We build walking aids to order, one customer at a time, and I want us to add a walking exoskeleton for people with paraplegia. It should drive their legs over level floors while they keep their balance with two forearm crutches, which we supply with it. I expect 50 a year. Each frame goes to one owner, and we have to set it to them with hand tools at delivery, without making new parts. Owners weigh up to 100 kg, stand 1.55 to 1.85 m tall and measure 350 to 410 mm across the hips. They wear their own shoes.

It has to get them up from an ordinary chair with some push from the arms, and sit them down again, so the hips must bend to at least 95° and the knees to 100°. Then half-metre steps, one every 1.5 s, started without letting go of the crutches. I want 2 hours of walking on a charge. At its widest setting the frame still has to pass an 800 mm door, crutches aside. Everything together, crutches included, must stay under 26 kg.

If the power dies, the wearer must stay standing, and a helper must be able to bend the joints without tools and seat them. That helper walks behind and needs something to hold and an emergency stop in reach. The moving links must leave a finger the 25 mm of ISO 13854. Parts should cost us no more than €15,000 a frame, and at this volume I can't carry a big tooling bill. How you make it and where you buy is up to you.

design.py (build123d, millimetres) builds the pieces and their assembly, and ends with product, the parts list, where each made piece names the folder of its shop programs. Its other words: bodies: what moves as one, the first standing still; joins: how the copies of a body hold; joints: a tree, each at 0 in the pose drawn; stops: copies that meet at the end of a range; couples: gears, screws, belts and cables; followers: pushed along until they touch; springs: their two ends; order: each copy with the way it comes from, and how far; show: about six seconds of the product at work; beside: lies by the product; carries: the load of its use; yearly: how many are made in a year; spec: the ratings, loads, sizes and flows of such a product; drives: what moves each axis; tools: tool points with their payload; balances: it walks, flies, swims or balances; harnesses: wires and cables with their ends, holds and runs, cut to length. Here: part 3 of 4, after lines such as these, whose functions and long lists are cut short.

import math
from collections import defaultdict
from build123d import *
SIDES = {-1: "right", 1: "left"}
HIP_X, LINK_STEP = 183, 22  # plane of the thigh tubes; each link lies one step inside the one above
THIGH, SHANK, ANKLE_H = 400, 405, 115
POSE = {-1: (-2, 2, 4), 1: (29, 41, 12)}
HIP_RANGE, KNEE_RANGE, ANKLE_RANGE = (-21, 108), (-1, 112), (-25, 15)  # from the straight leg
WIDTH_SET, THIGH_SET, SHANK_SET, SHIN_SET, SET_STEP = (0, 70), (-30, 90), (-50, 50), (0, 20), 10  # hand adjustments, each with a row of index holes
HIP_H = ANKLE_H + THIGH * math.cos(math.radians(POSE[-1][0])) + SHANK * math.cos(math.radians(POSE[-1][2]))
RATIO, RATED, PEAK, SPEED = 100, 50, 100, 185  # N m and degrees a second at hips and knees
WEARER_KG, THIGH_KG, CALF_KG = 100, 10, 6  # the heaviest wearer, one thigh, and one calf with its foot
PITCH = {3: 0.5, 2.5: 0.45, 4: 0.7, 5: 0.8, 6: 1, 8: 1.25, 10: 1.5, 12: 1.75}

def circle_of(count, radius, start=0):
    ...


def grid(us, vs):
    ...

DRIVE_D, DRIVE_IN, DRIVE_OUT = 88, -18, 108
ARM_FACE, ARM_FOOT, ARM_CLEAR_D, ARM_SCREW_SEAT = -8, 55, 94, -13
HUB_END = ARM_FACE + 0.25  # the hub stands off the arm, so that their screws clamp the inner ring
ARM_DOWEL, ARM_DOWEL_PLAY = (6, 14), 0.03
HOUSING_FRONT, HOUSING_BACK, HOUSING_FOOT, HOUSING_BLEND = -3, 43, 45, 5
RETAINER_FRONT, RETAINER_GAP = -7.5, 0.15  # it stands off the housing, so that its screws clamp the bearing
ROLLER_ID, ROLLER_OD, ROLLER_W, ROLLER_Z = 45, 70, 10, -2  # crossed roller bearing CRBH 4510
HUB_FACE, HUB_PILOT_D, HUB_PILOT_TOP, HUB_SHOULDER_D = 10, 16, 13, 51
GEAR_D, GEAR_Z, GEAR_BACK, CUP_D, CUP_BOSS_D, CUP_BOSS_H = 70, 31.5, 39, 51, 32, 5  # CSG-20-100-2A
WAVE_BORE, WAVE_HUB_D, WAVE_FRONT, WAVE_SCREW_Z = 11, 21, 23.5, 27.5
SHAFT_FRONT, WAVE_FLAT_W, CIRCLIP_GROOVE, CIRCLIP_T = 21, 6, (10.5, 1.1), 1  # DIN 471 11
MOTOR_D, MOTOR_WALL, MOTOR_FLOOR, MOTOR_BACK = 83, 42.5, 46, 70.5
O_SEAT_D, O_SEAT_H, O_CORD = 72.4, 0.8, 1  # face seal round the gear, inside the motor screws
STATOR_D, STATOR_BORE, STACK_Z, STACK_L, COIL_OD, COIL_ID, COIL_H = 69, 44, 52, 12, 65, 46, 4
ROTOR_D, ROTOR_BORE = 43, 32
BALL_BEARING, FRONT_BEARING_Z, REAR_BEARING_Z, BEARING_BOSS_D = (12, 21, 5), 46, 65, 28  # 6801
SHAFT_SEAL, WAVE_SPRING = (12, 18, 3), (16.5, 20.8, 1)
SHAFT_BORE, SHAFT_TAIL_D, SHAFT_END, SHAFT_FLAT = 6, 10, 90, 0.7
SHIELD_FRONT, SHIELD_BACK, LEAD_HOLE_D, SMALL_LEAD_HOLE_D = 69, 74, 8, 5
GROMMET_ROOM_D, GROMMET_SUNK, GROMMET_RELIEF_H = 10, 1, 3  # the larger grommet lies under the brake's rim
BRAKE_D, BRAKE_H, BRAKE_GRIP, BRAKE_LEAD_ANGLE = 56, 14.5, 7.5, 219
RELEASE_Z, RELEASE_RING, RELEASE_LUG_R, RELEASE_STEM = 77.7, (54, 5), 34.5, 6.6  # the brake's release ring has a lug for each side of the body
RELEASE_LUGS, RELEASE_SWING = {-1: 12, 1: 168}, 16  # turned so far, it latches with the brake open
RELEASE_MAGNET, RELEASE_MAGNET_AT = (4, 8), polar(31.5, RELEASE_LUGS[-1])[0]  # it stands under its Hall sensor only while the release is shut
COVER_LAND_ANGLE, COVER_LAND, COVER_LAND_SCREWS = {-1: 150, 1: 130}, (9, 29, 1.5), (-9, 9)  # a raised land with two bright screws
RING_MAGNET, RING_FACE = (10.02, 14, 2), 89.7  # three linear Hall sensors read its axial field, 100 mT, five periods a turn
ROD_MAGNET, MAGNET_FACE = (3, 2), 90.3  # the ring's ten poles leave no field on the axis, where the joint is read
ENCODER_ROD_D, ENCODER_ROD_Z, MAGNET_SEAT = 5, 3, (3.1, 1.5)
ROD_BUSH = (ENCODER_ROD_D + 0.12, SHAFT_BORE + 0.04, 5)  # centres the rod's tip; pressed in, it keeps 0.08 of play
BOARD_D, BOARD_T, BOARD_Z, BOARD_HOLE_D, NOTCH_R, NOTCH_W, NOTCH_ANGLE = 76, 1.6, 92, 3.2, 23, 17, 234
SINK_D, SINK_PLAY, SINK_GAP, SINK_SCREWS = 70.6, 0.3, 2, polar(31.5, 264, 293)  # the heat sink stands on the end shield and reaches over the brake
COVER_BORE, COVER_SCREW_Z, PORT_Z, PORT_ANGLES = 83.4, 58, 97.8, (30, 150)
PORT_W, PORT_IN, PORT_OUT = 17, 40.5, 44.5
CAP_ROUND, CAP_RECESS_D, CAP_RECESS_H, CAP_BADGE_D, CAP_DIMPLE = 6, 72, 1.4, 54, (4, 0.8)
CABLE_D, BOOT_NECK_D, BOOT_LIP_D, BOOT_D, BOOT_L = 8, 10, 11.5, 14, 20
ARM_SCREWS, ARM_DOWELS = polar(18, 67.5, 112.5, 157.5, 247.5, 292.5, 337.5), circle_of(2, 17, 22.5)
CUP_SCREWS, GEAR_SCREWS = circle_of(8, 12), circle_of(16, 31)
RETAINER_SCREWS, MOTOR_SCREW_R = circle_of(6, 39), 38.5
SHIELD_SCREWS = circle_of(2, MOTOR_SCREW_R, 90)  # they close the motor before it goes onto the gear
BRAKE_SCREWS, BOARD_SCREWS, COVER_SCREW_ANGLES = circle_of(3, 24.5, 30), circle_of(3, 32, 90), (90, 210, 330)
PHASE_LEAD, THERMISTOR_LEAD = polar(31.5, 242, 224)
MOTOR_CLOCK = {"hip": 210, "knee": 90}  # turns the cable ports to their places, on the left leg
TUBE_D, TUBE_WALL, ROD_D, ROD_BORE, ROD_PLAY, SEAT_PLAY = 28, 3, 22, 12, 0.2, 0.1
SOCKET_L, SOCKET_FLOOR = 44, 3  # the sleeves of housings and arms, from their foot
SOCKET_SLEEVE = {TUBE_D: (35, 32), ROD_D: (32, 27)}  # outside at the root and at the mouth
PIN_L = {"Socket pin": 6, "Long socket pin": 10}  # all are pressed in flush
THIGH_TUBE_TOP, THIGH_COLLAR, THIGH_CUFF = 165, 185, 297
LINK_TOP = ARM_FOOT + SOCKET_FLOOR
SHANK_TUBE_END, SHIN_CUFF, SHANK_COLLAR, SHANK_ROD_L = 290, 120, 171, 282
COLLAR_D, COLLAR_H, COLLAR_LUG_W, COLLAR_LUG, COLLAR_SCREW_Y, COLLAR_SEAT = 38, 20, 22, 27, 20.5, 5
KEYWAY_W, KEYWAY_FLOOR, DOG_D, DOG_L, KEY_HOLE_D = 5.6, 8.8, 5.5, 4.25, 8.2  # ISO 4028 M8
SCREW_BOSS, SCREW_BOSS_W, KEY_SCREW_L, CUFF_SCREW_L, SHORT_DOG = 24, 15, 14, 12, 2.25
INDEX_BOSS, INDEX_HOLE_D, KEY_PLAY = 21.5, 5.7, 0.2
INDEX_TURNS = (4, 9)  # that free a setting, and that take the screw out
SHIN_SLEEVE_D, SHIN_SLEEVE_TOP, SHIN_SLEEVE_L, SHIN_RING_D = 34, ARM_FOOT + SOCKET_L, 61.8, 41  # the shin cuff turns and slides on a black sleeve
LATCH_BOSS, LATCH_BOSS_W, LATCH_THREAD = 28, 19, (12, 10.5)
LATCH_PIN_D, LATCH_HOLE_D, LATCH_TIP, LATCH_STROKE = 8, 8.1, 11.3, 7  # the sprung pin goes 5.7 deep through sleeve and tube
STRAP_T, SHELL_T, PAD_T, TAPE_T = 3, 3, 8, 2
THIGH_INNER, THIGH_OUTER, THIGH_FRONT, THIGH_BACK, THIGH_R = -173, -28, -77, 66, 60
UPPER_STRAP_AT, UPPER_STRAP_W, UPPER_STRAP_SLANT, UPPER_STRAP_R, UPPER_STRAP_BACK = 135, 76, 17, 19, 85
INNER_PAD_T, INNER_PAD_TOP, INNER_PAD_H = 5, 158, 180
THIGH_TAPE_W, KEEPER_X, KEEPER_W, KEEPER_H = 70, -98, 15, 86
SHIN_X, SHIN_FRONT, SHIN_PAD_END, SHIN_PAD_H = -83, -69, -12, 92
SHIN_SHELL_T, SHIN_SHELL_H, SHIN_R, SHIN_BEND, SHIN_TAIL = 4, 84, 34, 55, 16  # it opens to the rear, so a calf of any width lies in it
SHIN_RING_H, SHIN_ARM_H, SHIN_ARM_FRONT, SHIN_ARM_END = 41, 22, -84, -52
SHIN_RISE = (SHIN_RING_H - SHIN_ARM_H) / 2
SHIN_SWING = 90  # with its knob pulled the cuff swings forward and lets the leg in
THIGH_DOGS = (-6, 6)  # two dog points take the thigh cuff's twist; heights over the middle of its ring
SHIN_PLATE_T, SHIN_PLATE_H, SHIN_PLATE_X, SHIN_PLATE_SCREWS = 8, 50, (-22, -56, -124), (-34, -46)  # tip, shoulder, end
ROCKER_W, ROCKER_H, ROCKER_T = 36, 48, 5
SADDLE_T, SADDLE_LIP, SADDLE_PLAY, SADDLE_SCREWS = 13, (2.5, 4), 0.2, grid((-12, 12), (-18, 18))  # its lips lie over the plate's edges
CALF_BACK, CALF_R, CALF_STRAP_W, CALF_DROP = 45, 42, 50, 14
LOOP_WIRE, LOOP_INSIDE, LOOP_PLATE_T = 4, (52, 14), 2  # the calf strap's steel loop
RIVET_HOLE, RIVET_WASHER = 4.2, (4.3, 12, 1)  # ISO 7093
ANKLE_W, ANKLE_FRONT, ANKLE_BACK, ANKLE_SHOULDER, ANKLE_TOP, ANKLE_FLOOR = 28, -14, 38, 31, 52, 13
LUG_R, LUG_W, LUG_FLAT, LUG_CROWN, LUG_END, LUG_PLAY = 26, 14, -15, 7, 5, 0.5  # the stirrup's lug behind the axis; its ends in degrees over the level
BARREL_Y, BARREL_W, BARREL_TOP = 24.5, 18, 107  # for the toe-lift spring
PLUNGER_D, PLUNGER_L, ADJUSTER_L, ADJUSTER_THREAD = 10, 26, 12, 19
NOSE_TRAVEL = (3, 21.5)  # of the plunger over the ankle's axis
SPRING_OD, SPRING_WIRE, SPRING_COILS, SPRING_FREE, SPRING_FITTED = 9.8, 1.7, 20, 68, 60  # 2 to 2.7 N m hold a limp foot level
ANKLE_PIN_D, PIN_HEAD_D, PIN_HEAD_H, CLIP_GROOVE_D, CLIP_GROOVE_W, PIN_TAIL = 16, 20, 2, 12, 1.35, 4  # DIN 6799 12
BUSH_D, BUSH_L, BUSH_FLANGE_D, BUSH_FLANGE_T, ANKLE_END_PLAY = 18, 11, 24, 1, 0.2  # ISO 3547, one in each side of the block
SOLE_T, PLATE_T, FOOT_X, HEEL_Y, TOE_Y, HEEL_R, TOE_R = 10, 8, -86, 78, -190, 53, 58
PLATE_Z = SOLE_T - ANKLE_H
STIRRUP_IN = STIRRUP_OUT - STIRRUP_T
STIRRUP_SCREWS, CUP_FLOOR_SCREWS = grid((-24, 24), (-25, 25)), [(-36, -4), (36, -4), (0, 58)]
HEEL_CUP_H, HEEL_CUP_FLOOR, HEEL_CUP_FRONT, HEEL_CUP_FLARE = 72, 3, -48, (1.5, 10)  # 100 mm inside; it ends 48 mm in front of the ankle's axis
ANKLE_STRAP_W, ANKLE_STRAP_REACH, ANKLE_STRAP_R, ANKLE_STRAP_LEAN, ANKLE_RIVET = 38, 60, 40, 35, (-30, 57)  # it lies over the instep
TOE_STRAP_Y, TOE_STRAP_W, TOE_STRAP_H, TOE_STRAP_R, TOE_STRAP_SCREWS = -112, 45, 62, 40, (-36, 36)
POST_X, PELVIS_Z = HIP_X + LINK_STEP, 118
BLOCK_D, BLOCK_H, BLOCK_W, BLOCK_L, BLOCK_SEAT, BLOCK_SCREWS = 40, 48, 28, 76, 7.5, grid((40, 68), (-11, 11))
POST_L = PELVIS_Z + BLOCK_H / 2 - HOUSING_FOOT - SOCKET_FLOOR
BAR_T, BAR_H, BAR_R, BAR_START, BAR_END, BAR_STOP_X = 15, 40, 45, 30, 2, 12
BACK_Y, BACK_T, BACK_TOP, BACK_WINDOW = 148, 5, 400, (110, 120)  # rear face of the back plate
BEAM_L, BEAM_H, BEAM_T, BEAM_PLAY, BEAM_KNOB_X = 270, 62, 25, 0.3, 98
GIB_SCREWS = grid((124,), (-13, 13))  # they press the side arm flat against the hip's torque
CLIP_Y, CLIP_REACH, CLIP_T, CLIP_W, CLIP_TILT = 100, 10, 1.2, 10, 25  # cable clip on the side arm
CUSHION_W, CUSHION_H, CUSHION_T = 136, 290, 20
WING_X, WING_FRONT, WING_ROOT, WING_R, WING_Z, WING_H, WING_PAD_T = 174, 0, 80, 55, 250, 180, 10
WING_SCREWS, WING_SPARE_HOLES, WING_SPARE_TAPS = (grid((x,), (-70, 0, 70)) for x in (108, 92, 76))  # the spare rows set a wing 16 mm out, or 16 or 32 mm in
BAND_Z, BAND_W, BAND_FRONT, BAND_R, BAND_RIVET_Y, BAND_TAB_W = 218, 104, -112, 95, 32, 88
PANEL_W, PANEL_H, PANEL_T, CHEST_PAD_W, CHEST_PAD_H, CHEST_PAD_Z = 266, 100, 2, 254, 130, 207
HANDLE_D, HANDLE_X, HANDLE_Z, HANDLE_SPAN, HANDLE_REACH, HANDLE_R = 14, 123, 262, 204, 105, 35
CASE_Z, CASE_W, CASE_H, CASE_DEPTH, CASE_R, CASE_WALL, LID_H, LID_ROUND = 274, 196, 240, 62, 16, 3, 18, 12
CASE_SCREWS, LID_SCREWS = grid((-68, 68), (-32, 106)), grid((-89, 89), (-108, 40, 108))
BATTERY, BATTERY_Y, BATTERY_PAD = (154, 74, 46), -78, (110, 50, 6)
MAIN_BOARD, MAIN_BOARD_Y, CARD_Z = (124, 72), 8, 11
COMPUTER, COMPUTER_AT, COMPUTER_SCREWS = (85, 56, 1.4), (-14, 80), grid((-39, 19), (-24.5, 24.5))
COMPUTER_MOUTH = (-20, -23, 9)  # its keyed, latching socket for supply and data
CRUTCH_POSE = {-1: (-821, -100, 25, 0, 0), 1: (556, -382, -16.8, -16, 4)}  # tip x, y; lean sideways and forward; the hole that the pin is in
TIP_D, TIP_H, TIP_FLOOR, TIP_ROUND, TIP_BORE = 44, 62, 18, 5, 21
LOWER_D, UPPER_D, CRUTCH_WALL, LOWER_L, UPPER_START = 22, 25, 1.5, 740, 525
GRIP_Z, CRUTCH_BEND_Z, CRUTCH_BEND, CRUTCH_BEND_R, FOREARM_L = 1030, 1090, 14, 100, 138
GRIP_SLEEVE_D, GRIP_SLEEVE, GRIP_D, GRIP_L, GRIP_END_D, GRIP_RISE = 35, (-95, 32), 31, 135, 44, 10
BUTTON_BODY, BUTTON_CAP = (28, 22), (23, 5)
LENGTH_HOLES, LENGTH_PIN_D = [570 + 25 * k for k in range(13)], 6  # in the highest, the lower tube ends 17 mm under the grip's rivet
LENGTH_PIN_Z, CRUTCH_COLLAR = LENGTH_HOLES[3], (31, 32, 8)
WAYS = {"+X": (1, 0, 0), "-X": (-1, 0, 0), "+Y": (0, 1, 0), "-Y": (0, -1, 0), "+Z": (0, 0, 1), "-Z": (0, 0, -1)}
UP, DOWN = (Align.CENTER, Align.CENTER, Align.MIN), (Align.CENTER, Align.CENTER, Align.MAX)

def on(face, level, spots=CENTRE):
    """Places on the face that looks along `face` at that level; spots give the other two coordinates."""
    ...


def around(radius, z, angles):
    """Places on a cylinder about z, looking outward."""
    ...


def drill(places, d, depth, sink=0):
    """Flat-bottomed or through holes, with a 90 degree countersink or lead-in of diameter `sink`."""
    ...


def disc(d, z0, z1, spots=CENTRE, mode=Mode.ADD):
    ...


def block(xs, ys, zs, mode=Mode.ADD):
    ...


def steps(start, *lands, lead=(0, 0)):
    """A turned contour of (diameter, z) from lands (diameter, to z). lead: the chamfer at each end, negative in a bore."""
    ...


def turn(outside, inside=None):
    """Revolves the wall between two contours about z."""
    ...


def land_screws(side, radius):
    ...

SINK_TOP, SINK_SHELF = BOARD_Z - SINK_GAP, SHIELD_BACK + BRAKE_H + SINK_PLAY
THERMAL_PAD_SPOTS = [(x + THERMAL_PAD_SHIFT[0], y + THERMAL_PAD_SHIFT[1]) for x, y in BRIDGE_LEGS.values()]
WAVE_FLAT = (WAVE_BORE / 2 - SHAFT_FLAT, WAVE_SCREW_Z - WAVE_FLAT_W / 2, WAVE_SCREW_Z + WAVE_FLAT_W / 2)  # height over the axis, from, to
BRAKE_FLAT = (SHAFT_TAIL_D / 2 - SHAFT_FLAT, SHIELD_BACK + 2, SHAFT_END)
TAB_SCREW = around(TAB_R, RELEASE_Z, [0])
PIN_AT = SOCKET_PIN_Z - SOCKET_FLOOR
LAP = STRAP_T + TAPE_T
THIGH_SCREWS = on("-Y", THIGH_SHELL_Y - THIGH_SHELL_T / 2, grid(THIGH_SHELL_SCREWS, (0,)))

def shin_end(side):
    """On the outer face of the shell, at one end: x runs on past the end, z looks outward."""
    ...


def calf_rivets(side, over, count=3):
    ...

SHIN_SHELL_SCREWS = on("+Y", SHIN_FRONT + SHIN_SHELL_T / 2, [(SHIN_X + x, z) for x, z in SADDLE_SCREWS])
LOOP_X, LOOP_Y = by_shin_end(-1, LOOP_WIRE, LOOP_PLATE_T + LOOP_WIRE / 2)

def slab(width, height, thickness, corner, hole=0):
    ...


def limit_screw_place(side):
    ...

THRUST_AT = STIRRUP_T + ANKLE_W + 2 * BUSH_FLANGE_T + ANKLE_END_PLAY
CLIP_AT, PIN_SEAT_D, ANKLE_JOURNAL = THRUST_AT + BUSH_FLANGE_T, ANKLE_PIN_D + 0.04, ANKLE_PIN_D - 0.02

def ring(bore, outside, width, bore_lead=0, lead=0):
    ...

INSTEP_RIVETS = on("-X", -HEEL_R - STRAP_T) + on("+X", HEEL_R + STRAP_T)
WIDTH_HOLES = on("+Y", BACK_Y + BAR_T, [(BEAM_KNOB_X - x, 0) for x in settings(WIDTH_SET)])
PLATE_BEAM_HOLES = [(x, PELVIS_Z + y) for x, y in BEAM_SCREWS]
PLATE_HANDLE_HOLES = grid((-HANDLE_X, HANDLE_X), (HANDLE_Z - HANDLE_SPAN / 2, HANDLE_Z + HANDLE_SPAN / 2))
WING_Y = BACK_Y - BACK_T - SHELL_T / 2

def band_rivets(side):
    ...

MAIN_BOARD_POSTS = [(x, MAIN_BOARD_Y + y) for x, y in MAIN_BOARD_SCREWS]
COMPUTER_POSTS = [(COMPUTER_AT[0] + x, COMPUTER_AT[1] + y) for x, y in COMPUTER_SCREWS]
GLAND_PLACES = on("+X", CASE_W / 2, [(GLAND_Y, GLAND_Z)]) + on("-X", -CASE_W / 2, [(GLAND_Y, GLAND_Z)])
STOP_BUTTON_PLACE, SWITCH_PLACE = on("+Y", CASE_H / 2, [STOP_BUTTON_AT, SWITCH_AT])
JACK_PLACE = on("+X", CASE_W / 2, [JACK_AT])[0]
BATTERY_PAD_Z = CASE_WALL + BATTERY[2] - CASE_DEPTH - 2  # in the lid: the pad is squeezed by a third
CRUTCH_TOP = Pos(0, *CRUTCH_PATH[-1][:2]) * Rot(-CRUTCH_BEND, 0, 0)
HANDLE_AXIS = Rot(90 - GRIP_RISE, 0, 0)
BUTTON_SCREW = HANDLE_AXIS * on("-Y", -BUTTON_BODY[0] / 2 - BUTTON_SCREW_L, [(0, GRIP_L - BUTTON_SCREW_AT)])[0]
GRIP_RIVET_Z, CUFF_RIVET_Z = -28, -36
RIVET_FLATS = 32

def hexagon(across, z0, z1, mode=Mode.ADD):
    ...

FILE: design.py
def make_motor_rotor():
    with BuildPart() as p:
        turn(steps(STACK_Z, (ROTOR_D, STACK_Z + STACK_L)), steps(STACK_Z, (ROTOR_BORE, STACK_Z + STACK_L)))
        with Locations(*around(ROTOR_D / 2, STACK_Z + STACK_L / 2, range(9, 360, 18))):  # gaps between the magnets
            Box(0.8, STACK_L, 4, mode=Mode.SUBTRACT)
    return p.part


BRAKE_DISC = steps(SHIELD_BACK + 1, (15, SHIELD_BACK + 2.2), (42, SHIELD_BACK + 4.2), (15, SHIELD_BACK + 8))


def make_brake_body():
    top, (bore, width) = SHIELD_BACK + BRAKE_H, RELEASE_RING
    with BuildPart() as p:
        turn(steps(SHIELD_BACK, (BRAKE_D, RELEASE_Z - width / 2 - 0.05), (bore - 0.1, RELEASE_Z + width / 2 + 0.05), (BRAKE_D, top), lead=(0, 0.5)),
             steps(SHIELD_BACK, (20, SHIELD_BACK + 2.1), (43, SHIELD_BACK + 4.3), (20, top)))
        drill(on("+Z", top, BRAKE_SCREWS), 3.4, BRAKE_H)
        drill(on("+Z", top, BRAKE_SCREWS), 6, BRAKE_H - BRAKE_GRIP)
    return p.part


def make_brake_release_ring():
    bore, width = RELEASE_RING
    with BuildPart() as p:
        disc(BRAKE_D, RELEASE_Z - width / 2, RELEASE_Z + width / 2)
        lugs = around(RELEASE_LUG_R, RELEASE_Z, RELEASE_LUGS.values())
        with Locations(*lugs):
            Box(RELEASE_STEM, width, RELEASE_LUG_R, align=DOWN)
        disc(bore, SHIELD_BACK, SHIELD_BACK + BRAKE_H, mode=Mode.SUBTRACT)
        drill(lugs, 3, 10)
    return p.part


def make_brake_disc():
    with BuildPart() as p:
        turn(BRAKE_DISC, steps(BRAKE_DISC[0][1], (SHAFT_TAIL_D + 0.02, BRAKE_DISC[-1][1])))
        block((BRAKE_FLAT[0] + 0.02, 6), (-3.5, 3.5), (BRAKE_FLAT[1] + 0.2, BRAKE_DISC[-1][1]))
    return p.part


def lip_seal(bore, outside, width):
    with BuildPart() as p:
        turn(steps(0, (outside, width)), [(bore + 1.5, 0), (bore, 0.7 * width), (bore + 1.2, 0.8 * width), (bore + 2.6, 0.3 * width), (outside - 2, 0.3 * width), (outside - 2, width)])
    return p.part


def make_o_ring():
    with BuildPart() as p:
        Torus((GEAR_D + O_CORD) / 2, O_CORD / 2)
    return p.part


def boot(length, bore):
    """z = 0 is the outside of the port's pad. Cover and cap squeeze its neck onto the cable."""
    wall = PORT_OUT - PORT_IN
    with BuildPart() as p:
        turn(steps(-wall - 1.5, (BOOT_LIP_D, -wall), (BOOT_NECK_D + 0.6, 0), (BOOT_D, 2)) + [(CABLE_D + 1.6, length)], steps(-wall - 1.5, (bore, length)))
    return p.part


def lead_grommet(hole, sunk=0):
    """Its barb catches under the end shield."""
    wall = SHIELD_BACK - SHIELD_FRONT - sunk
    with BuildPart() as p:
        turn([(hole - 0.4, -wall - 0.7), (hole + 0.6, -wall), *steps(-wall, (hole - 0.1, 0), (hole + 1.5, 0.8))], steps(-wall - 0.7, (hole - 1.3, 0.8), lead=(0, -0.3)))
    return p.part


def make_cable_clip():
    with BuildPart() as p:
        with BuildSketch(Plane.XZ):
            with Locations((CLIP_REACH, 0)):
                Rectangle(CLIP_REACH + CLIP_W / 2, 2 * CLIP_T, align=(Align.MAX, Align.MIN))
                with Locations((0, CABLE_D / 2 + CLIP_T)):
                    Circle(CABLE_D / 2 + CLIP_T)
                    Circle(CABLE_D / 2, mode=Mode.SUBTRACT)
        extrude(amount=CLIP_W / 2, both=True)
        drill(on("+Z", 2 * CLIP_T), 4.4, 2 * CLIP_T)
    return p.part


def make_strap_loop():
    """A welded wire loop in a folded plate, as it sits on the shin shell."""
    length, width = (size + LOOP_WIRE for size in LOOP_INSIDE)
    plate = length - 4 * LOOP_WIRE
    with BuildSketch(Plane.YZ.offset(LOOP_X)) as middle:
        with Locations((LOOP_Y + width / 2, 0)):
            RectangleRounded(width, length, LOOP_WIRE - 1)
    with BuildPart() as p:
        with BuildSketch():
            with Locations((LOOP_X, LOOP_Y)):
                Circle(LOOP_WIRE / 2)
        sweep(path=middle.sketch.wire())
        disc(LOOP_WIRE + 2 * LOOP_PLATE_T, -plate / 2, plate / 2, [(LOOP_X, LOOP_Y)])
        with Locations(shin_end(-1) * Pos(LOOP_WIRE, 0, 0)):
            Box(SHIN_TAIL + LOOP_WIRE, plate, LOOP_PLATE_T, align=(Align.MAX, Align.CENTER, Align.MIN))
        drill(calf_rivets(-1, LOOP_PLATE_T), RIVET_HOLE, LOOP_PLATE_T)
    return p.part


def make_ankle_bush():
    with BuildPart() as p:
        turn(steps(-BUSH_L, (BUSH_D + 0.04, 0), (BUSH_FLANGE_D, BUSH_FLANGE_T), lead=(0.3, 0)), steps(-BUSH_L, (ANKLE_PIN_D + 0.03, BUSH_FLANGE_T), lead=(0, -0.5)))
    return p.part


def make_e_clip():
    with BuildPart() as p:
        add(ring(CLIP_GROOVE_D, 23, 1.3))
        block((0, 12), (-5.2, 5.2), (0, 1.3), Mode.SUBTRACT)
    return p.part


def make_post_plug():
    with BuildPart() as p:
        turn(steps(-10, (TUBE_D - 2 * TUBE_WALL + 0.7, 0), (TUBE_D, 3), lead=(1, 1.5)))
        drill(on("-Z", -10), TUBE_D - 2 * TUBE_WALL - 4, 10)
    return p.part


def make_battery():
    return slab(*BATTERY, 4)


def make_computer():
    with BuildPart() as p:
        add(slab(*COMPUTER, 3))
        drill(on("+Z", COMPUTER[2], COMPUTER_SCREWS), 2.75, COMPUTER[2])
        for xs, ys, height in (((-20, -6), (-4, 10), 2), ((25, 42), (-26, -11), 13.5), ((25, 42), (-6, 8), 15), ((25, 42), (12, 26), 15)):
            block(xs, ys, (COMPUTER[2], COMPUTER[2] + height))  # processor and sockets
        with Locations(COMPUTER_MOUTH):  # JST B04B-XASK-1, with the catch for the plug's latch
            Box(12.5, 6.4, COMPUTER_MOUTH[2] - COMPUTER[2], align=DOWN)
            Box(11, 4.9, 5, align=DOWN, mode=Mode.SUBTRACT)
            with Locations((0, -3.5, -1)):
                Box(3, 0.6, 1.5, align=DOWN)
    return p.part


def make_gland():
    with BuildPart() as p:
        turn(steps(-8, (16, 0), (15.2, 5.5), (21.2, 19)) + [(15.2, 25)])
        hexagon(19, 0, 3.5)
        drill(on("+Z", 25), CABLE_D, 33)
    return p.part


def make_stop_button():
    with BuildPart() as p:
        turn(steps(-28, (15, -12), (16, 0), (22, 5), (14, 10), (30, 18), lead=(0, 3)))
    return p.part


def make_power_switch():
    with BuildPart() as p:
        Box(19, 12.7, 11, align=DOWN)
        Box(21, 15, 2, align=UP)
        with BuildSketch(Plane.XZ):
            Polygon((-8.3, 2), (8.3, 2), (8.3, 5), (-8.3, 3), align=None)
        extrude(amount=5, both=True)
        for x in (-3.5, 3.5):
            block((x - 0.4, x + 0.4), (-2.4, 2.4), (-17.1, -11))
    return p.part


def make_charge_socket():
    with BuildPart() as p:
        turn(steps(-13, (6.5, -8), (8, 0), (10, 2)))
        drill(on("+Z", 2), 5.6, 10)
        disc(2, -8, 1)
    return p.part


def make_crutch_tip():
    with BuildPart() as p:
        turn([(TIP_D, 0), (TIP_D, 16), (TIP_D - 10, 40), (LOWER_D + 8, TIP_H - 3), (LOWER_D + 4, TIP_H)])
        fillet(p.edges().sort_by(Axis.Z)[0], TIP_ROUND)
        drill(on("+Z", TIP_H), TIP_BORE, TIP_H - TIP_FLOOR)
    return p.part


def make_length_pin():
    """It goes through both crutch tubes, and its sprung ball keeps it there."""
    with BuildPart() as p:
        turn(steps(-UPPER_D - 4, (LENGTH_PIN_D - 0.05, 0), (12, 4), lead=(1, 1)))
        with Locations((0, LENGTH_PIN_D / 2 - 0.6, -UPPER_D - 1.2)):
            Sphere(1)
    return p.part


# ---- Places, bodies, joins and order of assembly
PLACES, BODIES = defaultdict(list), defaultdict(list, pelvis=[])
ORDER, JOINS, JOINTS, COUPLES, DRIVES, TOOLS, STOPS, FOLLOWERS, SPRINGS, HARNESSES, CRUTCHES = ([] for _ in range(11))
PELVIS = Pos(0, 0, HIP_H)
BACK = PELVIS * Plane((0, BACK_Y, 0), x_dir=(-1, 0, 0), z_dir=(0, 1, 0)).location
CASE = BACK * Pos(0, CASE_Z, 0)


def point(frame, *xyz):
    return [round(v, 3) for v in (frame * Pos(*xyz)).position]


def way(frame, towards):
    return [round(v, 6) for v in (frame * Pos(*WAYS.get(towards, towards))).position - frame.position]


def flip(side):
    """Turns a left piece upside down for the right side."""
    return Rot(0, 0 if side > 0 else 180, 0)

class Bench:
    """One sub-assembly: it places copies in a frame and keeps the steps that put them in."""

    def __init__(self, frame, body, name=None, steps=ORDER):
        self.frame, self.body, self.name, self.steps = frame, body, name, [] if name else steps

    def place(self, piece, where=Pos(), body=None):
        PLACES[piece].append(self.frame * where)
        BODIES[body or self.body].append(f"{piece}-{len(PLACES[piece])}")
        return BODIES[body or self.body][-1]

    def step(self, names, source, travel):
        self.steps.append({"put": names, "from": way(self.frame, source), "travel": travel} if source else {"put": names})

    def put(self, piece, where=Pos(), source=None, travel=60, body=None, **joins):
        """Puts in one copy, or a list of them; press=..., glue=... name the copy that each is joined to."""
        names = [self.place(piece, w, body) for w in (where if isinstance(where, list) else [where])]
        self.step(names, source, travel)
        JOINS.extend([name, other, kind] for name in names for kind, other in joins.items())
        return names if isinstance(where, list) else names[0]

    def fasten(self, piece, places, travel=30, body=None, **joins):
        """Puts in parallel screws, rivets or plugs, each along its own axis."""
        return self.put(piece, places, tuple(way(places[0], "+Z")), travel, body, **joins)

    def pin(self, place, into, piece="Socket pin"):
        self.fasten(piece, [place * Pos(0, 0, -PIN_L[piece])], 15, press=into)

    def rivet(self, places, *layers, piece="Crutch rivet", travel=45):
        JOINS.extend([name, layer, "stake"] for name in self.fasten(piece, places, travel) for layer in layers)

    def rivet_cloth(self, places, *layers, piece="Strap rivet"):
        self.fasten("Rivet washer", places, 10)
        self.rivet([place * Pos(0, 0, RIVET_WASHER[2]) for place in places], *layers, piece=piece, travel=15)

    def wrap(self, piece, where, onto, threaded=False):
        """Lays a band round what is there, or threads a loop onto it, and sews it on."""
        name = self.place(piece, where)
        self.steps.append({"put": [name], "along": onto} if threaded else {"put": [name], "in_place": "wound"})
        JOINS.append([name, onto, "sew"])
        return name

    def index(self, piece, place, name, d):
        """A screw whose dog point stands in an index hole. Gives the copy, and the move that frees the adjustment."""
        seat = self.frame * place
        JOINTS.append({"name": name, "type": "screw", "on": self.body, "moves": name, "at": point(seat, 0, 0, 0), "axis": way(seat, "+Z"), "pitch": PITCH[d], "range": [0, 360 * INDEX_TURNS[1]], "comes_out": True})
        return self.fasten(piece, [place], 25, name)[0], {name: 360 * INDEX_TURNS[0]}

    def latch(self, place, name):
        """An indexing plunger, whose own spring shoots its pin into the hole. Gives the pin, and the move that frees the adjustment."""
        seat, parts = self.frame * place, [self.place("Cuff knob", place, name), self.place("Cuff plunger body", place)]
        self.step(parts, tuple(way(place, "+Z")), 25)
        JOINTS.append({"name": name, "type": "slide", "on": self.body, "moves": name, "at": point(seat, 0, 0, 0), "axis": way(seat, "+Z"), "range": [0, LATCH_STROKE], "holds_by": parts})
        STOPS.extend({"joint": name, "at": end, "between": parts} for end in (0, LATCH_STROKE))
        return parts[0], {name: LATCH_STROKE}

    def take(self, other, source, travel):
        ORDER.append({"group": other.name, "steps": other.steps})
        self.step(["@" + other.name], source, travel)


def build_drive(joint, side, carrier, driven, fixed, moving):
    """One drive module between two link frames, without its cap. Gives its bench, the bench of its motor end, its board, its housing and its arm."""
    name, rotor = f"{SIDES[side]} {joint}", f"{SIDES[side]} {joint} rotor"
    outward = Plane((0, 0, 0), x_dir=(0, side, 0), z_dir=(side, 0, 0)).location
    b = Bench(carrier * outward, fixed, name + " drive")
    turned = b.frame.inverse() * driven * outward
    housing = b.put("Joint housing")
    hub_set = Bench(driven * outward, moving, name + " hub")
    hub = hub_set.put("Output hub")
    hub_set.fasten("Output dowel", on("-Z", HUB_END + ARM_DOWEL[1] / 2, ARM_DOWELS), 15, press=hub)
    inner, outer = hub_set.place("Output bearing inner ring", Pos(0, 0, ROLLER_Z)), b.place("Output bearing outer ring", Pos(0, 0, ROLLER_Z))
    hub_set.step([inner, outer], "-Z", 25)
    JOINS.append([inner, hub, "press"])
    b.take(hub_set, "-Z", 30)
    retainer = b.put("Bearing retainer", Pos(), "-Z", 20)
    b.fasten("Countersunk screw M3x10, thread lock", on("-Z", RETAINER_FRONT + 0.04, RETAINER_SCREWS))
    b.put("Output seal", Pos(0, 0, RETAINER_FRONT), "-Z", 20, press=retainer)
    arm = b.put(f"{name.capitalize()} output arm", turned, "-Z", 50, moving)
    b.fasten("Cap screw M4x12, thread lock", [turned * p for p in on("-Z", ARM_SCREW_SEAT, ARM_SCREWS)], 30, moving)
    b.fasten("Joint pad", on("-Z", DRIVE_IN), 10, moving, glue=arm)  # on self-adhesive hook tape: it peels off the screws
    cup = b.put("Flexspline", turned, "+Z", 50, moving)
    b.fasten("Cap screw M5x14, thread lock", [turned * p for p in on("+Z", HUB_FACE + CUP_BOSS_H, CUP_SCREWS)], 50, moving)
    b.put("Circular spline", Pos(), "+Z", 25)
    b.fasten("Cap screw M3x12, thread lock", on("+Z", GEAR_BACK, GEAR_SCREWS))
    b.put("Housing O-ring", Pos(0, 0, GEAR_BACK - O_SEAT_H / 2), "+Z", 10)
    encoder_rod = b.put("Encoder rod", turned * Pos(0, 0, ENCODER_ROD_Z), "+Z", 50, moving, glue=hub)

    m = Bench(b.frame * Rot(0, 0, side * MOTOR_CLOCK[joint]), fixed, name + " motor")
    motor_housing = m.put("Motor housing")
    m.put("Shaft seal", Pos(0, 0, MOTOR_WALL + SHAFT_SEAL[2]) * Rot(180, 0, 0), "-Z", 15, press=motor_housing)
    stator = m.put("Motor stator", Pos(), "+Z", 35, glue=motor_housing)
    r = Bench(m.frame, rotor, name + " shaft")
    shaft = r.put("Rotor shaft")
    r.put("Encoder rod bush", Pos(0, 0, SHAFT_END - ROD_BUSH[2]), "+Z", 10, press=shaft)
    magnets = r.put("Motor rotor", Pos(), "+Z", 45, glue=shaft)
    for z, source in ((FRONT_BEARING_Z, "-Z"), (REAR_BEARING_Z, "+Z")):
        rings = [r.place("Rotor bearing inner ring", Pos(0, 0, z)), m.place("Rotor bearing outer ring", Pos(0, 0, z))]
        r.step(rings, source, 35)
        JOINS.append([rings[0], shaft, "press"])
    m.take(r, "+Z", 60)
    m.put("Bearing wave spring", Pos(0, 0, REAR_BEARING_Z + BALL_BEARING[2]), "+Z", 30)
    shield = m.put("End shield", Pos(), "+Z", 35, glue=rings[1])  # retaining compound sets once the wave spring has preloaded the bearings
    m.fasten("Button screw M3x8, nylon lock patch", on("+Z", SHIELD_BACK, SHIELD_SCREWS))
    m.fasten("Phase lead grommet", on("+Z", SHIELD_BACK - GROMMET_SUNK, [PHASE_LEAD]), 15, snap=shield)
    m.fasten("Thermistor lead grommet", on("+Z", SHIELD_BACK, [THERMISTOR_LEAD]), 15, snap=shield)
    wave = m.put("Wave generator", Pos(), "-Z", 25, rotor, glue=shaft)  # retaining compound and set screw each bear the whole torque; shoulder and circlip take the thrust
    m.put("Wave generator circlip", Pos(0, 0, WAVE_FRONT - CIRCLIP_T), "-Z", 10, rotor, snap=shaft)
    m.fasten("Set screw M4x5, thread lock", on("+X", WAVE_FLAT[0] + 5, [(0, WAVE_SCREW_Z)]), 15, rotor)
    b.take(m, "+Z", 80)

    m.steps = b.steps
    m.fasten("Cap screw M3x40", on("+Z", SHIELD_BACK, circle_of(6, MOTOR_SCREW_R)), 50)
    release = name + " brake release"
    brake, brake_disc, release_ring = m.place("Brake body"), m.place("Brake disc", body=rotor), m.place("Brake release ring", body=release)
    m.step([brake, brake_disc, release_ring], "+Z", 25)
    JOINS.append([brake_disc, shaft, "glue"])
    m.fasten("Cap screw M3x12, thread lock", on("+Z", SHIELD_BACK + BRAKE_GRIP, BRAKE_SCREWS))
    m.put("Motor encoder magnet", Pos(0, 0, RING_FACE - RING_MAGNET[2]), "+Z", 10, rotor, glue=shaft)
    m.put("Joint encoder magnet", Pos(0, 0, MAGNET_FACE - ROD_MAGNET[1]), "+Z", 10, moving, glue=encoder_rod)
    m.put("Release magnet", Pos(*RELEASE_MAGNET_AT, RELEASE_Z + RELEASE_RING[1] / 2), "+Z", 15, release, glue=release_ring)
    sink = m.put("Driver heat sink", Pos(), "+Z", 20)
    m.fasten("Countersunk screw M3x20, nylon lock patch", on("+Z", SINK_TOP - 0.04, SINK_SCREWS), 25)
    m.fasten("Thermal pad", on("+Z", SINK_TOP, THERMAL_PAD_SPOTS), 10, glue=sink)
    m.fasten("Board spacer", on("+Z", SHIELD_BACK, BOARD_SCREWS))
    board = m.put("Driver board", Pos(0, 0, BOARD_Z + BOARD_T) * Rot(0, 180, 0), "+Z", 30)
    spacers = m.fasten("Cap spacer", on("+Z", BOARD_Z + BOARD_T, BOARD_SCREWS))
    cover = m.put(f"{SIDES[side].title()} drive cover", Pos(), "+Z", 70)
    for place in around(DRIVE_D / 2 - 0.5, COVER_SCREW_Z, COVER_SCREW_ANGLES):
        m.fasten("Button screw M3x8, nylon lock patch", [place], 15)
    m.fasten("Stainless button screw M3x10, nylon lock patch", land_screws(side, DRIVE_D / 2 + COVER_LAND[2]), 15)
    lug = Rot(0, 0, RELEASE_LUGS[side])
    tab = m.put("Brake release tab", lug, tuple(way(lug, "+X")), 20, release)
    m.fasten("Countersunk screw M3x20, nylon lock patch", [lug * TAB_SCREW[0]], 25, release)
    JOINTS.append({"name": release, "type": "hinge", "on": fixed, "moves": release, "at": point(m.frame, 0, 0, RELEASE_Z), "axis": way(m.frame, (0, 0, -side)),
                   "range": [0, RELEASE_SWING], "holds_by": [release_ring, brake]})
    STOPS.extend({"joint": release, "at": end, "between": [tab, cover]} for end in (0, RELEASE_SWING))
    wire_motor(name, m.frame, stator, brake, board, spacers[0])

    low, high = HIP_RANGE if joint == "hip" else KNEE_RANGE
    drawn, axis = POSE[side][joint == "knee"], [-1 if joint == "hip" else 1, 0, 0]
    JOINTS.append({"name": name, "type": "hinge", "on": fixed, "moves": moving, "at": point(b.frame, 0, 0, ROLLER_Z + ROLLER_W / 2), "axis": axis, "range": [low - drawn, high - drawn]})
    JOINTS.append({"name": rotor, "type": "hinge", "on": fixed, "moves": rotor, "at": point(b.frame, 0, 0, STACK_Z + STACK_L / 2), "axis": axis})
    COUPLES.append({"follows": rotor, "drive": name, "ratio": -RATIO, "between": [wave, cup], "unit": True})
    DRIVES.append({"joint": name, "by": [stator, magnets], "rated": RATED, "peak": PEAK, "speed": SPEED, "brake": True})
    return b, Bench(m.frame, fixed), board, housing, arm


def lay_boots(end, pieces):
    """A boot or a blanking plug in each port of a drive."""
    return [end.put(piece, place, "+Z", 20) for piece, place in zip(pieces, around(PORT_OUT, PORT_Z, PORT_ANGLES))]


def pin_socket(b, side, into, level, size=TUBE_D):
    """Pins a bonded tube or rod in the sleeve of a housing or arm, from the outer side."""
    b.pin(Pos(0, 0, level) * flip(side) * on("+X", SOCKET_SLEEVE[size][0] / 2)[0], into, "Socket pin" if size == TUBE_D else "Long socket pin")


def foot_raised(side):
    return {SIDES[side] + " hip": 60 - POSE[side][0]}


def lock_telescope(b, name, side, at, upper, lower, span, tube, rod_name):
    """A length adjustment, set with the foot off the floor. The index screw carries the load, the clamp takes up the play, and the key screw always stays in."""
    seat = Pos(0, 0, -at) * flip(side)
    key = b.fasten("Key screw, thread lock", [seat * on("+X", KEYWAY_FLOOR + KEY_PLAY + KEY_SCREW_L)[0]], 20)[0]
    index, freed = b.index("Index screw, nylon lock patch", seat * on("-X", DOG_L - KEY_SCREW_L - (ROD_D - ROD_PLAY) / 2)[0], name + " index", 8)
    b.fasten("Clamp screw M5x14", [seat * on("+X", COLLAR_SEAT, [(COLLAR_SCREW_Y, 0)])[0]])
    JOINTS.append({"name": name, "type": "slide", "on": upper, "moves": lower, "at": point(b.frame, 0, 0, -at), "axis": way(b.frame, "-Z"), "range": list(span),
                   "holds_by": [tube, rod_name], "after": foot_raised(side) | freed})
    STOPS.extend({"joint": name, "at": end, "between": [key, rod_name]} for end in span)


def thread_keeper(b, side, strap, at, slant=0):
    """The keeper round both ends of a thigh strap."""
    level = Pos(0, 0, KEEPER_X * math.tan(math.radians(slant)) - at) * flip(side)
    b.wrap("Strap keeper", level * Pos(KEEPER_X, THIGH_FRONT - LAP / 2, 0) * Rot(0, 90, 0), strap, threaded=True)


def build_thigh_cuff(side, frame, body):
    b = Bench(frame, body, SIDES[side] + " thigh cuff")
    at = Pos(0, 0, -THIGH_CUFF) * flip(side)
    b.put("Thigh cuff arm", at)
    strap = b.put("Lower thigh strap", at, "+Z", 80)
    thread_keeper(b, side, strap, THIGH_CUFF)
    b.wrap("Thigh hook tape", at, strap)
    shell = b.put("Thigh shell", at, "+Z", 80)
    b.fasten("Button screw M5x16, nylon lock patch", [at * p for p in THIGH_SCREWS])
    b.put("Thigh pad", at, "-Y", 20, glue=shell)  # on self-adhesive hook tape: it peels off the screws
    TOOLS.append({"on": shell, "at": point(frame * at * THIGH_SCREWS[0], 0, 0, 0), "payload_kg": THIGH_KG})  # the weight of the wearer's leg is taken at the cuffs
    return b, strap


def build_shin_cuff(side, frame, body):
    b = Bench(frame * Pos(0, 0, SHIN_RISE - SHIN_CUFF) * flip(side), body, SIDES[side] + " shin cuff")
    s = Bench(b.frame, body, SIDES[side] + " shin shell")
    shell = s.put("Shin shell")
    lower = Pos(0, 0, -side * CALF_DROP)
    loop = s.put("Strap loop", lower, (-1, -1, 0), 20)
    s.rivet([lower * p for p in calf_rivets(-1, LOOP_PLATE_T)], loop, shell, piece="Loop rivet", travel=15)
    strap = s.place("Calf strap", lower)
    s.steps.append({"put": [strap], "in_place": "threaded"})
    s.rivet_cloth([lower * p for p in calf_rivets(1, STRAP_T)], strap, shell, piece="Calf rivet")
    s.wrap("Calf hook tape", lower, strap)
    s.put("Shin saddle", on("-Y", SHIN_ARM_FRONT + SADDLE_T, [(SHIN_X, 0)]), "-Y", 20)
    s.fasten("Countersunk screw M4x12, thread lock", [p * Pos(0, 0, -0.02) for p in SHIN_SHELL_SCREWS])
    s.put("Shin pad", Pos(), "+Y", 20, glue=shell)  # on self-adhesive hook tape
    TOOLS.append({"on": shell, "at": point(b.frame, SHIN_X, SHIN_FRONT, -SHIN_PAD_H / 3), "payload_kg": CALF_KG})
    b.put(f"{SIDES[side].title()} shin cuff arm", flip(side) * Pos(0, 0, -SHIN_RISE))
    b.fasten("Shin plate", on("-Y", SHIN_ARM_FRONT))
    face = SHIN_ARM_FRONT - SHIN_PLATE_T
    b.fasten("Button screw M5x20, nylon lock patch", on("-Y", face, grid(SHIN_PLATE_SCREWS, (0,))))
    b.take(s, "+Y", 120)
    b.fasten("Shin rocker cap", on("-Y", face, [(SHIN_X, 0)]))
    b.fasten("Button screw M6x25, nylon lock patch", on("-Y", face - ROCKER_T, [(SHIN_X, 0)]))
    return b


def build_foot(side, ankle, shank_body):
    """The foot with its ankle block and shank rod. Gives the bench and the rod."""
    name, toes_up, outward = SIDES[side], POSE[side][2], (side, 0, 0)
    foot = ankle * Rot(-toes_up, 0, 0)
    f = Bench(foot, name + " foot", name + " foot")
    stirrup_name = f.put(f"{name.title()} stirrup")
    across = on("+X" if side > 0 else "-X", side * STIRRUP_IN)[0]
    f.put("Ankle pin", across, (-side, 0, 0), 55, press=stirrup_name)
    f.frame = foot * Pos(side * FOOT_X, 0, PLATE_Z + PLATE_T)
    plate = f.put("Foot plate", Pos(0, 0, -PLATE_T), "+Z", 30)
    f.fasten("Countersunk screw M6x16, thread lock", on("+Z", -0.03, STIRRUP_SCREWS))
    f.put("Sole", Pos(0, 0, -PLATE_T - SOLE_T / 2) * flip(side), "-Z", 20, glue=plate)
    toes = Pos(0, TOE_STRAP_Y, 0) * Rot(90, 0, 0) * flip(side)
    toe_strap = f.put("Toe strap", toes, "+Z", 20)
    f.fasten("Washer M4", on("+Z", STRAP_T, grid(TOE_STRAP_SCREWS, (TOE_STRAP_Y,))), 10)
    f.fasten("Button screw M4x8, nylon lock patch", on("+Z", STRAP_T + 0.8, grid(TOE_STRAP_SCREWS, (TOE_STRAP_Y,))), 15)
    f.wrap("Toe hook tape", toes, toe_strap)

    h = Bench(f.frame, f.body, name + " heel cup")
    cup = h.put("Heel cup")
    instep = Pos(0, *ANKLE_RIVET) * Rot(90 + ANKLE_STRAP_LEAN, 0, 0) * flip(side)
    for piece, place in zip(("Ankle strap", "Ankle hook strap"), INSTEP_RIVETS):
        h.rivet_cloth([instep * place], h.put(piece, instep, tuple(way(instep, "+Y")), 50), cup)
    f.take(h, "+Z", 120)
    f.fasten("Countersunk screw M4x8, thread lock", on("+Z", HEEL_CUP_FLOOR - 0.02, CUP_FLOOR_SCREWS))

    b = Bench(ankle, shank_body, name + " ankle")
    housing = b.put(f"{name.title()} ankle block")
    for place in on("+X", ANKLE_W / 2) + on("-X", -ANKLE_W / 2):
        b.fasten("Ankle bush", [place], 15, press=housing)
    rod_name = b.put("Shank rod", Pos(0, 0, ANKLE_FLOOR) * Rot(0, 0, 90 - 90 * side), "+Z", 100, glue=housing)
    b.pin(on("-Y", ANKLE_FRONT, [(0, ANKLE_FLOOR + PIN_AT)])[0], housing, "Long socket pin")
    b.fasten("Lean limit screw, nylon lock patch", [limit_screw_place(side) * Pos(0, 0, -1)])
    b.take(f, (-side, 0, 0), 45)
    b.put("Ankle thrust washer", across * Pos(0, 0, THRUST_AT), outward, 10, f.body)
    b.put("Ankle pin clip", across * Pos(0, 0, CLIP_AT + 0.02), "-Y", 25, f.body)
    nose_z = LUG_R * math.sin(math.radians(LUG_CROWN - toes_up)) + LUG_W / 2
    spring_z = nose_z + PLUNGER_L
    plunger = b.put("Ankle plunger", Pos(0, BARREL_Y, nose_z), "+Z", 110, name + " ankle plunger")
    spring = b.put("Ankle spring", Pos(0, BARREL_Y, spring_z), "+Z", 80)
    b.fasten("Spring adjuster, nylon lock patch", on("+Z", spring_z + SPRING_FITTED + ADJUSTER_L, [(0, BARREL_Y)]))

    span = [end - toes_up for end in ANKLE_RANGE]
    JOINTS.append({"name": name + " ankle", "type": "hinge", "on": shank_body, "moves": f.body, "at": point(ankle, 0, 0, 0), "axis": [-1, 0, 0], "range": span, "holds_by": "load", "after": foot_raised(side)})
    JOINTS.append({"name": name + " ankle plunger", "type": "slide", "on": shank_body, "moves": name + " ankle plunger", "at": point(ankle, 0, BARREL_Y, nose_z), "axis": way(ankle, "+Z"), "range": [round(z - nose_z, 2) for z in NOSE_TRAVEL]})
    STOPS.extend({"joint": name + " ankle", "at": end, "between": [stirrup_name, housing]} for end in span)
    FOLLOWERS.append({"joint": name + " ankle plunger", "between": [plunger, stirrup_name], "toward": -1})
    SPRINGS.append({"copy": spring, "from": [name + " ankle plunger", point(ankle, 0, BARREL_Y, spring_z)], "to": [shank_body, point(ankle, 0, BARREL_Y, spring_z + SPRING_FITTED)]})
    return b, rod_name


def build_leg(side, beam, gland):
    name = SIDES[side]
    hip_body, thigh_body, knee_body, shank_body, ankle_body = (f"{name} {link}" for link in ("hip frame", "upper thigh", "lower thigh", "upper shank", "lower shank"))
    hip = PELVIS * Pos(side * HIP_X, 0, 0)
    thigh = hip * Rot(-POSE[side][0], 0, 0)
    knee = thigh * Pos(-side * LINK_STEP, 0, -THIGH)
    shank = knee * Rot(POSE[side][1], 0, 0)
    standing, hanging = HOUSING_FOOT + SOCKET_FLOOR, Pos(0, 0, -LINK_TOP) * Rot(0, 180, 0)

    # Side arm in the pelvis beam
    b = Bench(PELVIS * Pos(0, 0, PELVIS_Z) * flip(side), hip_body)
    side_arm = b.put("Pelvis side arm", Pos(), "+X", 150)
    stop = b.fasten("Cap screw M5x14, thread lock", on("+Y", BACK_Y + BAR_T, [(BAR_STOP_X, 0)]))[0]
    rear = Bench(b.frame, "pelvis")
    rear.fasten("Gib screw M10x10, nylon lock patch", on("+Y", BACK_Y + BEAM_T, GIB_SCREWS))
    knob, freed = rear.index("Width knob", WIDTH_HOLES[0], name + " width knob", 8)
    JOINTS.append({"name": name + " hip width", "type": "slide", "on": "pelvis", "moves": hip_body, "at": point(b.frame, BEAM_KNOB_X, BACK_Y + BAR_T / 2, 0),
                   "axis": [side, 0, 0], "range": list(WIDTH_SET), "holds_by": [knob, side_arm], "after": freed})
    STOPS.extend({"joint": name + " hip width", "at": end, "between": [stop, beam]} for end in WIDTH_SET)

    # Hip drive with its post and the thigh rod
    d, hip_end, hip_board, housing, arm = build_drive("hip", side, hip, thigh, hip_body, thigh_body)
    d.frame = hip * Pos(side * LINK_STEP, 0, 0)
    post = d.put("Hip post", Pos(0, 0, standing), "+Z", glue=housing)
    pin_socket(d, side, housing, standing + PIN_AT)
    hip_block = d.put("Hip block", Pos(0, 0, PELVIS_Z) * flip(side), "+Z", glue=post)
    d.pin(on("-Y", -BLOCK_D / 2, [(0, PELVIS_Z)])[0], hip_block, "Long socket pin")
    d.fasten("Post plug", on("+Z", standing + POST_L), press=post)
    d.frame, d.body = thigh, thigh_body
    thigh_rod = d.put("Thigh rod", hanging * Rot(0, 0, 90 + 90 * side), "-Z", glue=arm)
    pin_socket(d, side, arm, -LINK_TOP - PIN_AT, ROD_D)
    b.take(d, "+X", 80)
    b.fasten("Cap screw M6x20, thread lock", on("+X", POST_X + BLOCK_SEAT, BLOCK_SCREWS))

    # Knee drive with both yellow tubes and their cuffs
    d, knee_end, knee_board, housing, arm = build_drive("knee", side, knee, shank, knee_body, shank_body)
    d.frame = thigh
    thigh_tube = d.put("Thigh tube", Pos(0, 0, standing - THIGH), "+Z", glue=housing)
    pin_socket(d, side, housing, standing - THIGH + PIN_AT)
    cuff, lower_strap = build_thigh_cuff(side, thigh, knee_body)
    d.take(cuff, "+Z", 190)
    dog = flip(side) * on("+X", TUBE_D / 2 - SHORT_DOG + CUFF_SCREW_L)[0]
    d.fasten("Cuff screw, thread lock", [Pos(0, 0, z - THIGH_CUFF) * dog for z in THIGH_DOGS], 15)
    d.put("Lock collar", Pos(0, 0, -THIGH_COLLAR) * flip(side), "+Z", clamp=thigh_tube)
    d.frame, d.body = shank, shank_body
    shank_tube = d.put("Shank tube", hanging, "-Z", glue=arm)
    pin_socket(d, side, arm, -LINK_TOP - PIN_AT)
    d.put("Shank guide bush", Pos(0, 0, -SHANK_TUBE_END), "-Z", 25, press=shank_tube)
    sleeve = d.put("Shin cuff sleeve", Pos(0, 0, -SHIN_SLEEVE_TOP) * Rot(0, 180, 90 + 90 * side), "-Z", 200, glue=shank_tube)
    d.take(build_shin_cuff(side, shank, name + " shin cuff"), "-Z", 220)
    knob, freed = Bench(shank, name + " shin cuff", steps=d.steps).latch(Pos(0, 0, -SHIN_CUFF) * flip(side) * on("+X", LATCH_BOSS)[0], name + " cuff knob")
    d.put("Lock collar", Pos(0, 0, -SHANK_COLLAR) * flip(side), "-Z", 150, clamp=shank_tube)
    JOINTS.append({"name": name + " shin cuff", "type": "turn-slide", "on": shank_body, "moves": name + " shin cuff", "at": point(shank, 0, 0, -SHIN_CUFF), "axis": way(shank, "-Z"),
                   "range": {"slide": list(SHIN_SET), "turn": sorted((0, -side * SHIN_SWING))}, "holds_by": [knob, sleeve], "after": freed})
    b = Bench(thigh, knee_body)
    b.take(d, "-Z", 180)
    lock_telescope(b, name + " thigh length", side, THIGH_COLLAR, thigh_body, knee_body, THIGH_SET, thigh_tube, thigh_rod)
    pad = b.put("Inner thigh pad", Pos(0, 0, -INNER_PAD_TOP - INNER_PAD_H / 2) * flip(side), "+Z", 90, sew=lower_strap)
    upper_strap = b.wrap(f"{name.title()} upper thigh strap", Pos(0, 0, -UPPER_STRAP_AT), pad)
    thread_keeper(b, side, upper_strap, UPPER_STRAP_AT, UPPER_STRAP_SLANT)
    b.wrap(f"{name.title()} upper hook tape", Pos(0, 0, -UPPER_STRAP_AT), upper_strap)

    # Ankle and foot
    foot, shank_rod = build_foot(side, shank * Pos(0, 0, -SHANK), ankle_body)
    b = Bench(shank, shank_body)
    b.take(foot, "-Z", 200)
    lock_telescope(b, name + " shank length", side, SHANK_COLLAR, shank_body, ankle_body, SHANK_SET, shank_tube, shank_rod)

    b = Bench(PELVIS * Pos(0, 0, PELVIS_Z) * flip(side) * on("+X", POST_X, [(CLIP_Y, 0)])[0] * Rot(0, 0, -side * CLIP_TILT), hip_body)
    clip = b.put("Cable clip", Pos(), "+Z", 20)
    hip_boots = lay_boots(hip_end, ["Cable boot", "Cable boot"])
    knee_boots = lay_boots(knee_end, ["Cable boot", "Blanking plug"][::side])
    wire_leg(side, thigh, gland, (hip_end.frame, hip_board, hip_boots), (knee_end.frame, knee_board, knee_boots), (b.frame, clip), thigh_tube)
    b.fasten("Button screw M4x8, nylon lock patch", on("+Z", 2 * CLIP_T))
    for end in (hip_end, knee_end):
        end.put("Drive cap", Pos(), "+Z", 20)
        end.fasten("Button screw M3x8, nylon lock patch", on("+Z", DRIVE_OUT - CAP_RECESS_H, BOARD_SCREWS))


def build_back():
    """Back plate, pelvis beam and the open case. Gives the beam and the two cable glands, right then left."""
    b = Bench(BACK, "pelvis")
    b.put("Back plate", Rot(0, 180, 0))
    beam = b.put("Pelvis beam", Pos(0, PELVIS_Z, 0), "+Z")
    b.fasten("Countersunk screw M5x14, thread lock", on("-Z", -BACK_T, PLATE_BEAM_HOLES))
    c = Bench(CASE, "pelvis", "case")
    case = c.put("Back case")
    c.fasten("Insert M3", on("+Z", CASE_DEPTH, LID_SCREWS) + on("+Z", CARD_Z, MAIN_BOARD_POSTS), 70, press=case)  # all inserts are knurled and melted in
    c.fasten("Insert M2.5", on("+Z", CARD_Z, COMPUTER_POSTS), 70, press=case)
    glands = []
    for piece, nut_piece, place in [("Cable gland", "Gland nut", p) for p in GLAND_PLACES] + [("Emergency stop button", "Stop button nut", STOP_BUTTON_PLACE), ("Charge socket", "Socket nut", JACK_PLACE)]:
        glands += c.fasten(piece, [place], 40)
        c.fasten(nut_piece, [place * Pos(0, 0, -CASE_WALL) * Rot(180, 0, 0)], 30)
    b.take(c, "+Z", 130)
    b.put("Helper handle", [Plane((side * HANDLE_X, HANDLE_Z, 0), x_dir=(0, 1, 0), z_dir=(1, 0, 0)).location for side in SIDES], "+Z")
    b.fasten("Countersunk screw M5x14, thread lock", on("-Z", -BACK_T, PLATE_HANDLE_HOLES))
    b.frame = CASE
    b.fasten("Button screw M4x8, nylon lock patch", on("+Z", CASE_WALL, CASE_SCREWS), 80)
    b.put("Main board", Pos(0, MAIN_BOARD_Y, CARD_Z), "+Z", 70)
    b.fasten("Button screw M3x6", on("+Z", CARD_Z + BOARD_T, MAIN_BOARD_POSTS), 70)
    b.put("Gait computer", Pos(*COMPUTER_AT, CARD_Z), "+Z", 70)
    b.fasten("Button screw M2.5x6", on("+Z", CARD_Z + COMPUTER[2], COMPUTER_POSTS), 70)
    b.put("Battery", Pos(0, BATTERY_Y, CASE_WALL), "+Z", 70)
    b.fasten("Power switch", [SWITCH_PLACE], snap=case)
    wire_case()
    return beam, glands[:2]

def close_back():
    """The lid, the torso wings and the chest band."""
    lid = Bench(CASE * Pos(0, 0, CASE_DEPTH), "pelvis", "lid")
    lid.put("Battery pad", Pos(0, BATTERY_Y, BATTERY_PAD_Z), "-Z", 20, glue=lid.put("Case lid"))
    b = Bench(lid.frame, "pelvis")
    b.take(lid, "+Z", 60)
    b.fasten("Lid screw M3x12, nylon lock patch", on("+Z", 8, LID_SCREWS))
    b.frame = PELVIS
    b.fasten("Back cushion", on("-Y", BACK_Y - BACK_T, [(0, BACK_TOP - 10 - CUSHION_H / 2)]), glue="Back plate-1")  # on self-adhesive hook tape
    straps, band_at = {}, Pos(0, 0, BAND_Z)
    for side in SIDES:
        at, name = Pos(0, 0, WING_Z) * flip(side), SIDES[side]
        w = Bench(PELVIS, "pelvis", name + " wing")
        wing = w.put("Torso wing", at)
        straps[side] = w.put(f"{name.title()} chest strap", band_at, (side, 0, 0), 20)
        w.put(f"{name.title()} chest side tab", band_at, (side, 0, 0), 20, sew=straps[side])
        w.rivet_cloth([band_at * p for p in band_rivets(side)], straps[side], wing, piece="Chest rivet")
        b.take(w, "+Z", 260)
        b.fasten("Button screw M4x8, nylon lock patch", [at * p for p in on("-Y", WING_Y - SHELL_T / 2, WING_SCREWS)], 15)
        b.put("Wing pad", at, (-side * 0.1, -1, 0), 30, glue=wing)  # on self-adhesive hook tape: it peels off the screws
    b.put("Chest pad", Pos(0, 0, CHEST_PAD_Z), "+Y", 30, sew=straps[1])
    b.wrap("Chest hook tape", band_at, straps[-1])  # its 110 cm2 hook anywhere on the left strap and its tab
    b.put("Chest panel", band_at, "-Y", 30, sew=straps[-1])


def build_crutch(side):
    x, y, sideways, forward, hole = CRUTCH_POSE[side]
    lean = Rot(0, sideways, 0) * Rot(forward, 0, 0)
    upright = way(lean, "+Z")[2]
    lift = (TIP_D / 2 - TIP_ROUND) * math.sqrt(1 - upright ** 2) + TIP_ROUND * (1 - upright)  # the rim of the tip is on the floor
    first = len(BODIES["pelvis"])
    b = Bench(Pos(x, y, lift) * lean * Pos(0, 0, LENGTH_PIN_Z - LENGTH_HOLES[hole]), "pelvis", SIDES[side] + " crutch")
    upper = b.put("Crutch upper tube")
    grip = b.put("Crutch grip", Pos(0, 0, GRIP_Z), "-Z", 560, glue=upper)
    cuff = b.put("Forearm cuff", CRUTCH_TOP, tuple(way(CRUTCH_TOP, "+Z")), glue=upper)
    b.rivet(on("+X", RIVET_FLATS / 2, [(0, GRIP_Z + GRIP_RIVET_Z)]), grip, upper)
    b.rivet([CRUTCH_TOP * on("+X", RIVET_FLATS / 2, [(0, CUFF_RIVET_Z)])[0]], cuff, upper)
    end = Pos(0, 0, GRIP_Z) * HANDLE_AXIS * Pos(0, 0, GRIP_L)
    button = [b.place("Command button body", end * Pos(0, 0, -BUTTON_BODY[1])), b.place("Command button cap", end)]
    b.step(button, tuple(way(end, "+Z")), 35)
    b.fasten("Insert M3", [Pos(0, 0, GRIP_Z) * BUTTON_SCREW], 15, press=grip)
    b.fasten("Set screw M3x5, nylon lock patch", [Pos(0, 0, GRIP_Z) * BUTTON_SCREW], 15)
    b.put("Crutch collar", Pos(0, 0, UPPER_START), "-Z", 35, glue=upper)
    b.frame = Pos(x, y, lift) * lean
    lower = b.put("Crutch lower tube", Pos(), "-Z", 320)
    pin = b.fasten("Length pin", on("+X" if side > 0 else "-X", side * UPPER_D / 2, [(0, LENGTH_PIN_Z)]), 40)[0]
    JOINS.extend([pin, tube, "snap"] for tube in (upper, lower))  # its sprung ball catches; pulled out, it lets the crutch be set to thirteen lengths
    b.put("Crutch tip", Pos(), "-Z", press=lower)
    Bench(Pos(), "pelvis").take(b, (side, 0, 0), 200)
    CRUTCHES.extend(BODIES["pelvis"][first:])


# ---- Wiring
# Rails: +BAT, 25.2 V 40 A from the pack, 50 A fuse in the pack. +24V_RIGHT and +24V_LEFT, 20 A: a 25 A fuse and a 30 A relay each.
#   Each leg is precharged from +RUN for 0.3 s, through a transistor that the controller turns on, a 50 mA resettable fuse and 47 ohms; if its rail doesn't rise, the relays stay open.
#   +24V for the logic: 3 A fuse and the power switch; from it 5 V 3 A for the gait computer and 3.3 V. Each driver board makes its 3.3 V from the leg's rail.
# Stop button: stop harness to J5 of the main board. Behind it lies +RUN, the only supply of the relay coils, the precharge, the brakes and the gate drivers' 12 V; so a stop
#   closes the brakes and shuts the bridges without software, even with a welded relay or a motor that feeds its rail.
# Leg bus, supply, +RUN and CAN: J1 and J2 of the main board, hip cable, hip driver board, thigh cable, knee driver board, where the bus is terminated.
# Each motor, 10 A rated and 20 A for seconds: phase leads to J3, the driver board's bridge; its thermistor to J5. A driver takes 10 A from the rail at the
#   rated 250 W and is limited to 15 A, which gives the peak torque to 115 degrees a second.
# Each brake to J4: they are opened one after another, with 0.7 A for 0.2 s, and held open by pulses at 1.4 W.
#   A Hall sensor on the driver board reads the magnet on the brake's hand release; while one isn't shut, the beeper sounds, and standing up and walking are barred.
# Both encoders of a joint are chips on its driver board; the trunk's tilt sensor is on the main board; the crutch buttons reach the computer by radio.
# The second bus socket of each knee board stays empty.
BUS_CABLE, CLAMPED = "11x0.75 robot cable, CAN pair twisted", {"fitted_in_place": True}
THIGH_TIE, BOOT_TO_PLUG = 241, 15.5
THIGH_LOOP = 410  # enough for the longest thigh at full hip flexion, with bends of about 5 diameters
THIGH_LOOP_WAY = [(80, -30, -115), (55, 40, -110), (45, 115, -125), (30, 90, -175), (20, 25, -175)]  # its slack lies behind the thigh, clear of the crutch


def terminal(copy, by, frame, at, out, row="+X", **more):
    return {"on": copy, "by": by, "at": point(frame, *at), "out": way(frame, out), "row": way(frame, row), **more}


def plug(board, ref, **more):
    return {"board": board, "ref": ref, **more}


def grip(kind, copy, frame, *at):
    return {kind: copy, "at": point(frame, *at), "along": way(frame, "+Z")}


def lead(name, after, source, socket_end, via, wires, cover=None, **holds):
    """One run from a unit to a socket. Wires: net, pin at the unit, pin at the socket, size and colour, amps."""
    run = ["unit", *via, "socket"]
    HARNESSES.append({"name": name, "after": after, "ends": {"unit": source, "socket": socket_end}, "holds": holds, "runs": [{"via": run, "cover": cover} if cover else run],
                      "wires": [[net, f"unit.{a}", f"socket.{b}", kind, amps] for net, a, b, kind, amps in wires]})
